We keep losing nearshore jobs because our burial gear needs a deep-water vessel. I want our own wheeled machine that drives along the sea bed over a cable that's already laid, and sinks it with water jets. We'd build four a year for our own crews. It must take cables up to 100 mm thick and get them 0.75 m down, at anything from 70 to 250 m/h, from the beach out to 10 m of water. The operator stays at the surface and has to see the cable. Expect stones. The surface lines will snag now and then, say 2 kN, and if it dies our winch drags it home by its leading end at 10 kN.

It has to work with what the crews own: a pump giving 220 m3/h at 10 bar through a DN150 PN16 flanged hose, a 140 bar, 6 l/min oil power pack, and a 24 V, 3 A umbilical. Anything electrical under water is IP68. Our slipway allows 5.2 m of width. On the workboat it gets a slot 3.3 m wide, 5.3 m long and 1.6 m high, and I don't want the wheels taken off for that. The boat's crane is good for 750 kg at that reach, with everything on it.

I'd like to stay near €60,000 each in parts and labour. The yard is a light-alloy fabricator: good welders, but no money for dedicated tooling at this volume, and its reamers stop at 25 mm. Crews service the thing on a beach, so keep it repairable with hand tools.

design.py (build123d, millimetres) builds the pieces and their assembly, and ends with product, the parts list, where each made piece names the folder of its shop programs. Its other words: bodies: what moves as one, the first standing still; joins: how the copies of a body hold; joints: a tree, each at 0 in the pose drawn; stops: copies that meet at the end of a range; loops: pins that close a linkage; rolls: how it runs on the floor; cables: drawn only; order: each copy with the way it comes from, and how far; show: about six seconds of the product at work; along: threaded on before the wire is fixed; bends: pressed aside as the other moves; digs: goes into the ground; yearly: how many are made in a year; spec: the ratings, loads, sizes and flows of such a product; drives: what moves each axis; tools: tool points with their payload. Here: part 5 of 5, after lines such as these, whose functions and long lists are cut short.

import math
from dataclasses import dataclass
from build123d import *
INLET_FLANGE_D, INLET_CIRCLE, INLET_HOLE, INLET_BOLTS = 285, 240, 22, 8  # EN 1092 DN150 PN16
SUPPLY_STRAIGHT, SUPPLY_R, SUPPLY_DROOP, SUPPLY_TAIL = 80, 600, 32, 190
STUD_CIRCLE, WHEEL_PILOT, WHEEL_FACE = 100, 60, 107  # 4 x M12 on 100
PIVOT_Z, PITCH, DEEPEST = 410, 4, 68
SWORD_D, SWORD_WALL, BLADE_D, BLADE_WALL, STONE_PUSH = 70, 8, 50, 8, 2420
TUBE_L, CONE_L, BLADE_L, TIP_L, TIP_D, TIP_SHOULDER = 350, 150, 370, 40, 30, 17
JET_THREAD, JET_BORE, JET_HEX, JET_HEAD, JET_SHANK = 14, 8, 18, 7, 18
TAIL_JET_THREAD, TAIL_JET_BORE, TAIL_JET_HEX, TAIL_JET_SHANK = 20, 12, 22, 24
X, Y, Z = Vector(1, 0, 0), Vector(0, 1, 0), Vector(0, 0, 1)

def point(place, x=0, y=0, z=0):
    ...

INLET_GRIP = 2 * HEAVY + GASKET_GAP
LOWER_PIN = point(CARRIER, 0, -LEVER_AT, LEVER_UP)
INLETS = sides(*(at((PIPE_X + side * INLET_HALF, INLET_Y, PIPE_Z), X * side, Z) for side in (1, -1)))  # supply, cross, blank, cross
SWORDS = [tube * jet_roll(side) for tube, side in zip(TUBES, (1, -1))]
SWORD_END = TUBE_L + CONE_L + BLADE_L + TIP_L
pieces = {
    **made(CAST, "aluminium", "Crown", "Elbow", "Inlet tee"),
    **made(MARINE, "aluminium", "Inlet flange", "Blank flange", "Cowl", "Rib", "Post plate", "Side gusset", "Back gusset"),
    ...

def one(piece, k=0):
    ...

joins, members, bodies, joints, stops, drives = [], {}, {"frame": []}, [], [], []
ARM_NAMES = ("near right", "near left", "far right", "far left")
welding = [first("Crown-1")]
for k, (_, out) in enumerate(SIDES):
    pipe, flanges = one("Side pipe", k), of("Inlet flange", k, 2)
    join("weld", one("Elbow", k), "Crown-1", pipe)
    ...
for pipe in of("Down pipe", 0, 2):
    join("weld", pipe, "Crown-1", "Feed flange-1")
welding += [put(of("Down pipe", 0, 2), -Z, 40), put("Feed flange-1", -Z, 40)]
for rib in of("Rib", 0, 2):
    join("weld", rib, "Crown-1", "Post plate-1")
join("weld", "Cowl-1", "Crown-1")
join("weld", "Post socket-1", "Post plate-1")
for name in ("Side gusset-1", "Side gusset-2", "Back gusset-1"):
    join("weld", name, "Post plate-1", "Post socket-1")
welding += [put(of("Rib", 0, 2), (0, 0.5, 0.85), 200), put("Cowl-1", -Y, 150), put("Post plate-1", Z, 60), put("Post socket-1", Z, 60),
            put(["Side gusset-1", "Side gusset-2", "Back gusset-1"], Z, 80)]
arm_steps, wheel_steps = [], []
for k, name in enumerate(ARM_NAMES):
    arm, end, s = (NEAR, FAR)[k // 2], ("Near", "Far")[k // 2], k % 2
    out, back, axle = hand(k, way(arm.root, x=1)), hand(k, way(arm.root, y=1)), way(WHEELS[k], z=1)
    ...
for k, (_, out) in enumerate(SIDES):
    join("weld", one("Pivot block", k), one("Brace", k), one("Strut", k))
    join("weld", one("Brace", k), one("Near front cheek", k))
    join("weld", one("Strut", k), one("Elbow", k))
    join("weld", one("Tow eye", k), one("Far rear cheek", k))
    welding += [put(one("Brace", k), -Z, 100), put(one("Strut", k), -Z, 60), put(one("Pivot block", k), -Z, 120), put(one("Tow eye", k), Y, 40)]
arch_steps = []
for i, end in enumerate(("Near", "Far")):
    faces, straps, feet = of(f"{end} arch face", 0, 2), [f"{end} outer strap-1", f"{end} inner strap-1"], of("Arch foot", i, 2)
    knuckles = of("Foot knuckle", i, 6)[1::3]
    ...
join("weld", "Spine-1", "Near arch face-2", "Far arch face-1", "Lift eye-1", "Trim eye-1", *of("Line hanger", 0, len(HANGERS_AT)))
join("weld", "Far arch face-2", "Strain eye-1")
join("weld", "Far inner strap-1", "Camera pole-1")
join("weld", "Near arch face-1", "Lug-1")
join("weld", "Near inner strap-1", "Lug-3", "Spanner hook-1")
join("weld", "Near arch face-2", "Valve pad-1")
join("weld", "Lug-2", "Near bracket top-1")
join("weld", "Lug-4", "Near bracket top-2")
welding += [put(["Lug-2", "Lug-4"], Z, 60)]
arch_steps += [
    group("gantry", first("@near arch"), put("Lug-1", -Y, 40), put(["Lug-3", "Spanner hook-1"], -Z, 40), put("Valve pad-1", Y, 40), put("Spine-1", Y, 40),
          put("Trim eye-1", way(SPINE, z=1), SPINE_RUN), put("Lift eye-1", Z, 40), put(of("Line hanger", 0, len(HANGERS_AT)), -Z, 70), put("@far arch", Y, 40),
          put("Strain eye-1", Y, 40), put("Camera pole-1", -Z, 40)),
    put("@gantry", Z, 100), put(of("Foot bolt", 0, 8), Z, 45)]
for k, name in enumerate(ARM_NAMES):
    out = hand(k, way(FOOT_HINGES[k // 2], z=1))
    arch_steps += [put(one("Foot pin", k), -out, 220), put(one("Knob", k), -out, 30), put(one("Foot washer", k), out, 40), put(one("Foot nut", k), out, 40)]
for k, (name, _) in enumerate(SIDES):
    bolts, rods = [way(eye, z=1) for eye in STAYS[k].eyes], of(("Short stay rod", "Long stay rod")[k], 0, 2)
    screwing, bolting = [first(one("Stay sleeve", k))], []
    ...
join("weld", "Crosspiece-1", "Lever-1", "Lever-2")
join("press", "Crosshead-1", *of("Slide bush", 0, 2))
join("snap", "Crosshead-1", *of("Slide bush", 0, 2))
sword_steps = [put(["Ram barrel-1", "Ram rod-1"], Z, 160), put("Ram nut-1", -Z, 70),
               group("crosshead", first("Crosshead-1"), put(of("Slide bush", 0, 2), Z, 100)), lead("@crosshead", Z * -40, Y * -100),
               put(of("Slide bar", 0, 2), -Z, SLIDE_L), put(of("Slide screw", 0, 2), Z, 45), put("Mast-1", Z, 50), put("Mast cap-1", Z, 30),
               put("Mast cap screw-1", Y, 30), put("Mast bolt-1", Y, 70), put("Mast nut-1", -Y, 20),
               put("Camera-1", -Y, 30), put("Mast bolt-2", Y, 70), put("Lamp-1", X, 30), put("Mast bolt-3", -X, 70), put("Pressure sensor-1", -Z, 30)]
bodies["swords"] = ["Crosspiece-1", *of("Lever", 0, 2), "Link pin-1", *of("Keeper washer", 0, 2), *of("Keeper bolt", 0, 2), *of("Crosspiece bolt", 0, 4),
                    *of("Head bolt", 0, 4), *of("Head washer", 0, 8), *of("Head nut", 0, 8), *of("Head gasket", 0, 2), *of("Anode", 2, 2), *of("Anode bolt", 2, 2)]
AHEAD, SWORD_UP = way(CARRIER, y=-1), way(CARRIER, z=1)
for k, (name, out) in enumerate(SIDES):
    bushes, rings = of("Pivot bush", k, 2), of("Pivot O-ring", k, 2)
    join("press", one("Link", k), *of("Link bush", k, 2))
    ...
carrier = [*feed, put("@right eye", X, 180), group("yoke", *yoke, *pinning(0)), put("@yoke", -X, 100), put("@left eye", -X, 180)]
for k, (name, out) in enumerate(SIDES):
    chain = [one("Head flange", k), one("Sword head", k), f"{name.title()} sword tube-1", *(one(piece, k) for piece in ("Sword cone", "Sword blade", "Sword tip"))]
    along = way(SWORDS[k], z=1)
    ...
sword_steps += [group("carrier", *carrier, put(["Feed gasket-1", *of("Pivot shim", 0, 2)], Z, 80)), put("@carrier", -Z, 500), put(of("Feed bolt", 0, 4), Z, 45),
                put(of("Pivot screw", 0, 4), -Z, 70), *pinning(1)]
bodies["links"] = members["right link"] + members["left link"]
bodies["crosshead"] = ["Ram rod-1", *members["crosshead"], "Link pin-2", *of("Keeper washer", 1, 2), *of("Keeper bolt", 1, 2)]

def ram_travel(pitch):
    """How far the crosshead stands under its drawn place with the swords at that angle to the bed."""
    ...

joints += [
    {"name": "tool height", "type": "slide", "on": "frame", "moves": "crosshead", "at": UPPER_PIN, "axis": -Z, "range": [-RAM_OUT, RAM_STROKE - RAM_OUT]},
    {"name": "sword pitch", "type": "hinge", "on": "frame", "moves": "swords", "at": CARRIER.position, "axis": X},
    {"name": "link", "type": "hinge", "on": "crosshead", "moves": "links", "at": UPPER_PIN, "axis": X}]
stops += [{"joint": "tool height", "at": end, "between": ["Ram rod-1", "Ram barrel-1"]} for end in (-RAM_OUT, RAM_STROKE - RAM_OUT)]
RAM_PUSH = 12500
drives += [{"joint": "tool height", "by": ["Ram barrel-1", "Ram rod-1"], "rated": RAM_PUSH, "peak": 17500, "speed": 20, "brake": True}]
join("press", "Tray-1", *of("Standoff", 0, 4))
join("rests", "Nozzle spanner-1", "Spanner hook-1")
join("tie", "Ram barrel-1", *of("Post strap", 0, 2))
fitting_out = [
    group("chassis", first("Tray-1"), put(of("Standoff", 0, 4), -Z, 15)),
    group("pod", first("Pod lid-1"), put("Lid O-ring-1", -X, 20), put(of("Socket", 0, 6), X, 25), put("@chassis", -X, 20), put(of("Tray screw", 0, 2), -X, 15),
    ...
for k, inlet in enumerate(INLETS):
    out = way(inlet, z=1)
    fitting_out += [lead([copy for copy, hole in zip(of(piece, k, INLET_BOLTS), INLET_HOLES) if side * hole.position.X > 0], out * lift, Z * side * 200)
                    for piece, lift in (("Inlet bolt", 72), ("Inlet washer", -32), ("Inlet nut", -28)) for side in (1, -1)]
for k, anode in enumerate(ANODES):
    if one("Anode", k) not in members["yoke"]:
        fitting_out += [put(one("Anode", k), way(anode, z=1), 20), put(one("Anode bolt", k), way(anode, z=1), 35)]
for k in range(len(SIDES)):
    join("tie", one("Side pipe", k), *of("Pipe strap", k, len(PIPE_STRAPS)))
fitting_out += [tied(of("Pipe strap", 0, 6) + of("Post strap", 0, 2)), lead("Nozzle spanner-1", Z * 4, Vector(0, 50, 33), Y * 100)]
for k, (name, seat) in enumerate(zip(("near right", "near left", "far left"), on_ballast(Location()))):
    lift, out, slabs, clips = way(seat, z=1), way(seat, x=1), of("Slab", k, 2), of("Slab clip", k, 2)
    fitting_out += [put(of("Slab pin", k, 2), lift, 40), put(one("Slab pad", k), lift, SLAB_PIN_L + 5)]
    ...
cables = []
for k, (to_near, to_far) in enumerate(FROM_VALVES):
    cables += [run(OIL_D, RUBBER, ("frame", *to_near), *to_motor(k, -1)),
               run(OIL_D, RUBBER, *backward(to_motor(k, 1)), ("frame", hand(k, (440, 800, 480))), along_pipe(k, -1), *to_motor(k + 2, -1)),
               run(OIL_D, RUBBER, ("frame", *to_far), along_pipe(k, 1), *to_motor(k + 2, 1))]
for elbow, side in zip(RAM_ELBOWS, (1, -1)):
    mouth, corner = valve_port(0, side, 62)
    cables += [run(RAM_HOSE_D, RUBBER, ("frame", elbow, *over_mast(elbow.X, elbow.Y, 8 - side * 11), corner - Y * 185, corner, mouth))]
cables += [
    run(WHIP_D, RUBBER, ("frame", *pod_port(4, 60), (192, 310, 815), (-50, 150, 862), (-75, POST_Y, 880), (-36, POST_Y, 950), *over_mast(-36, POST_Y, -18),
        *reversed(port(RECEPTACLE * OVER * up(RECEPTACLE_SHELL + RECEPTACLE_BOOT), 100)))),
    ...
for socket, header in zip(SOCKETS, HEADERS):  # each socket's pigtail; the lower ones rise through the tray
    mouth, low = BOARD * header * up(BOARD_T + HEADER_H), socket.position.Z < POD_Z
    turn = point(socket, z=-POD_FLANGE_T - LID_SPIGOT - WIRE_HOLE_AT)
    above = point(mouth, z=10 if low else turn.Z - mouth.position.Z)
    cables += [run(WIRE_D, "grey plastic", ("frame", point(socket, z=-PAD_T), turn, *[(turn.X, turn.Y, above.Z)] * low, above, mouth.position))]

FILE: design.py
product = {
    "name": "Wheeled shallow-water jet trencher",
    "yearly": 4,
    "pieces": pieces,
    "bodies": bodies,
    "joins": joins,
    "joints": joints,
    "stops": stops,
    "loops": [{"between": ["links", "swords"], "at": LOWER_PIN, "axis": X}],
    "bends": [[one("Lock clip", k), one("Lock pin", k)] for k in range(len(ARM_NAMES))],
    "drives": drives,
    "rolls": {"along": Y, "wheels": [[f"{name} wheel", one("Tyre", k)] for k, name in enumerate(ARM_NAMES)]},
    "tools": [{"on": one("Sword tip", k), "at": point(sword, z=SWORD_END), "payload_kg": 0} for k, sword in enumerate(SWORDS)],
    "digs": members["right sword"] + members["left sword"],
    "cables": cables,
    "order": welding + arch_steps + arm_steps + wheel_steps + sword_steps + fitting_out,
    "show": [
        {"move": {"roll": 250}, "seconds": 1},
        {"move": {"roll": 600, "tool height": round(ram_travel(60))}, "seconds": 2},
        {"move": {"roll": 1300}, "seconds": 2, "steady": True},
        {"move": {"roll": 1600, "tool height": 0}, "seconds": 1.5}],
    "spec": {
        "grams": 560000,
        "size": [4660, 4800, 1400],
        "volts": 24,
        "watts": 28,
        "ip": 68,
        "mates": [["Inlet flange-1", f"PCD {INLET_CIRCLE}"], ["Axle-1", f"PCD {STUD_CIRCLE}"]],
        # The cutting nozzles' whole reaction, as with the rear jets blocked; one tip on a stone, with the ram at its relief
        "loads": [*({"on": one("Sword blade", k), "newtons": 750, "way": SWORD_UP, "at": point(sword, z=TUBE_L + CONE_L + 10)} for k, sword in enumerate(SWORDS)),
                  {"on": "Sword tip-1", "newtons": STONE_PUSH, "way": SWORD_UP, "at": point(SWORDS[0], z=SWORD_END)},
                  {"in": "Side pipe-1", "bar": 10}, {"in": "Crown-1", "bar": 10}, {"in": "Right sword tube-1", "bar": 10}],
        "work": [{"drive": "tool height", "by": "fluid", "out": "sword pitch", "travel": DEEPEST, "newtons": 1400000, "rated": RAM_PUSH}],
        "flows": [{"of": "water", "bar": 10, "in": point(INLETS[0], z=INLET_GRIP + SUPPLY_STRAIGHT), "out": point(sword, z=SWORD_END + JET_HEAD / 2),
            "bore": TAIL_JET_BORE} for sword in SWORDS],
    },
}
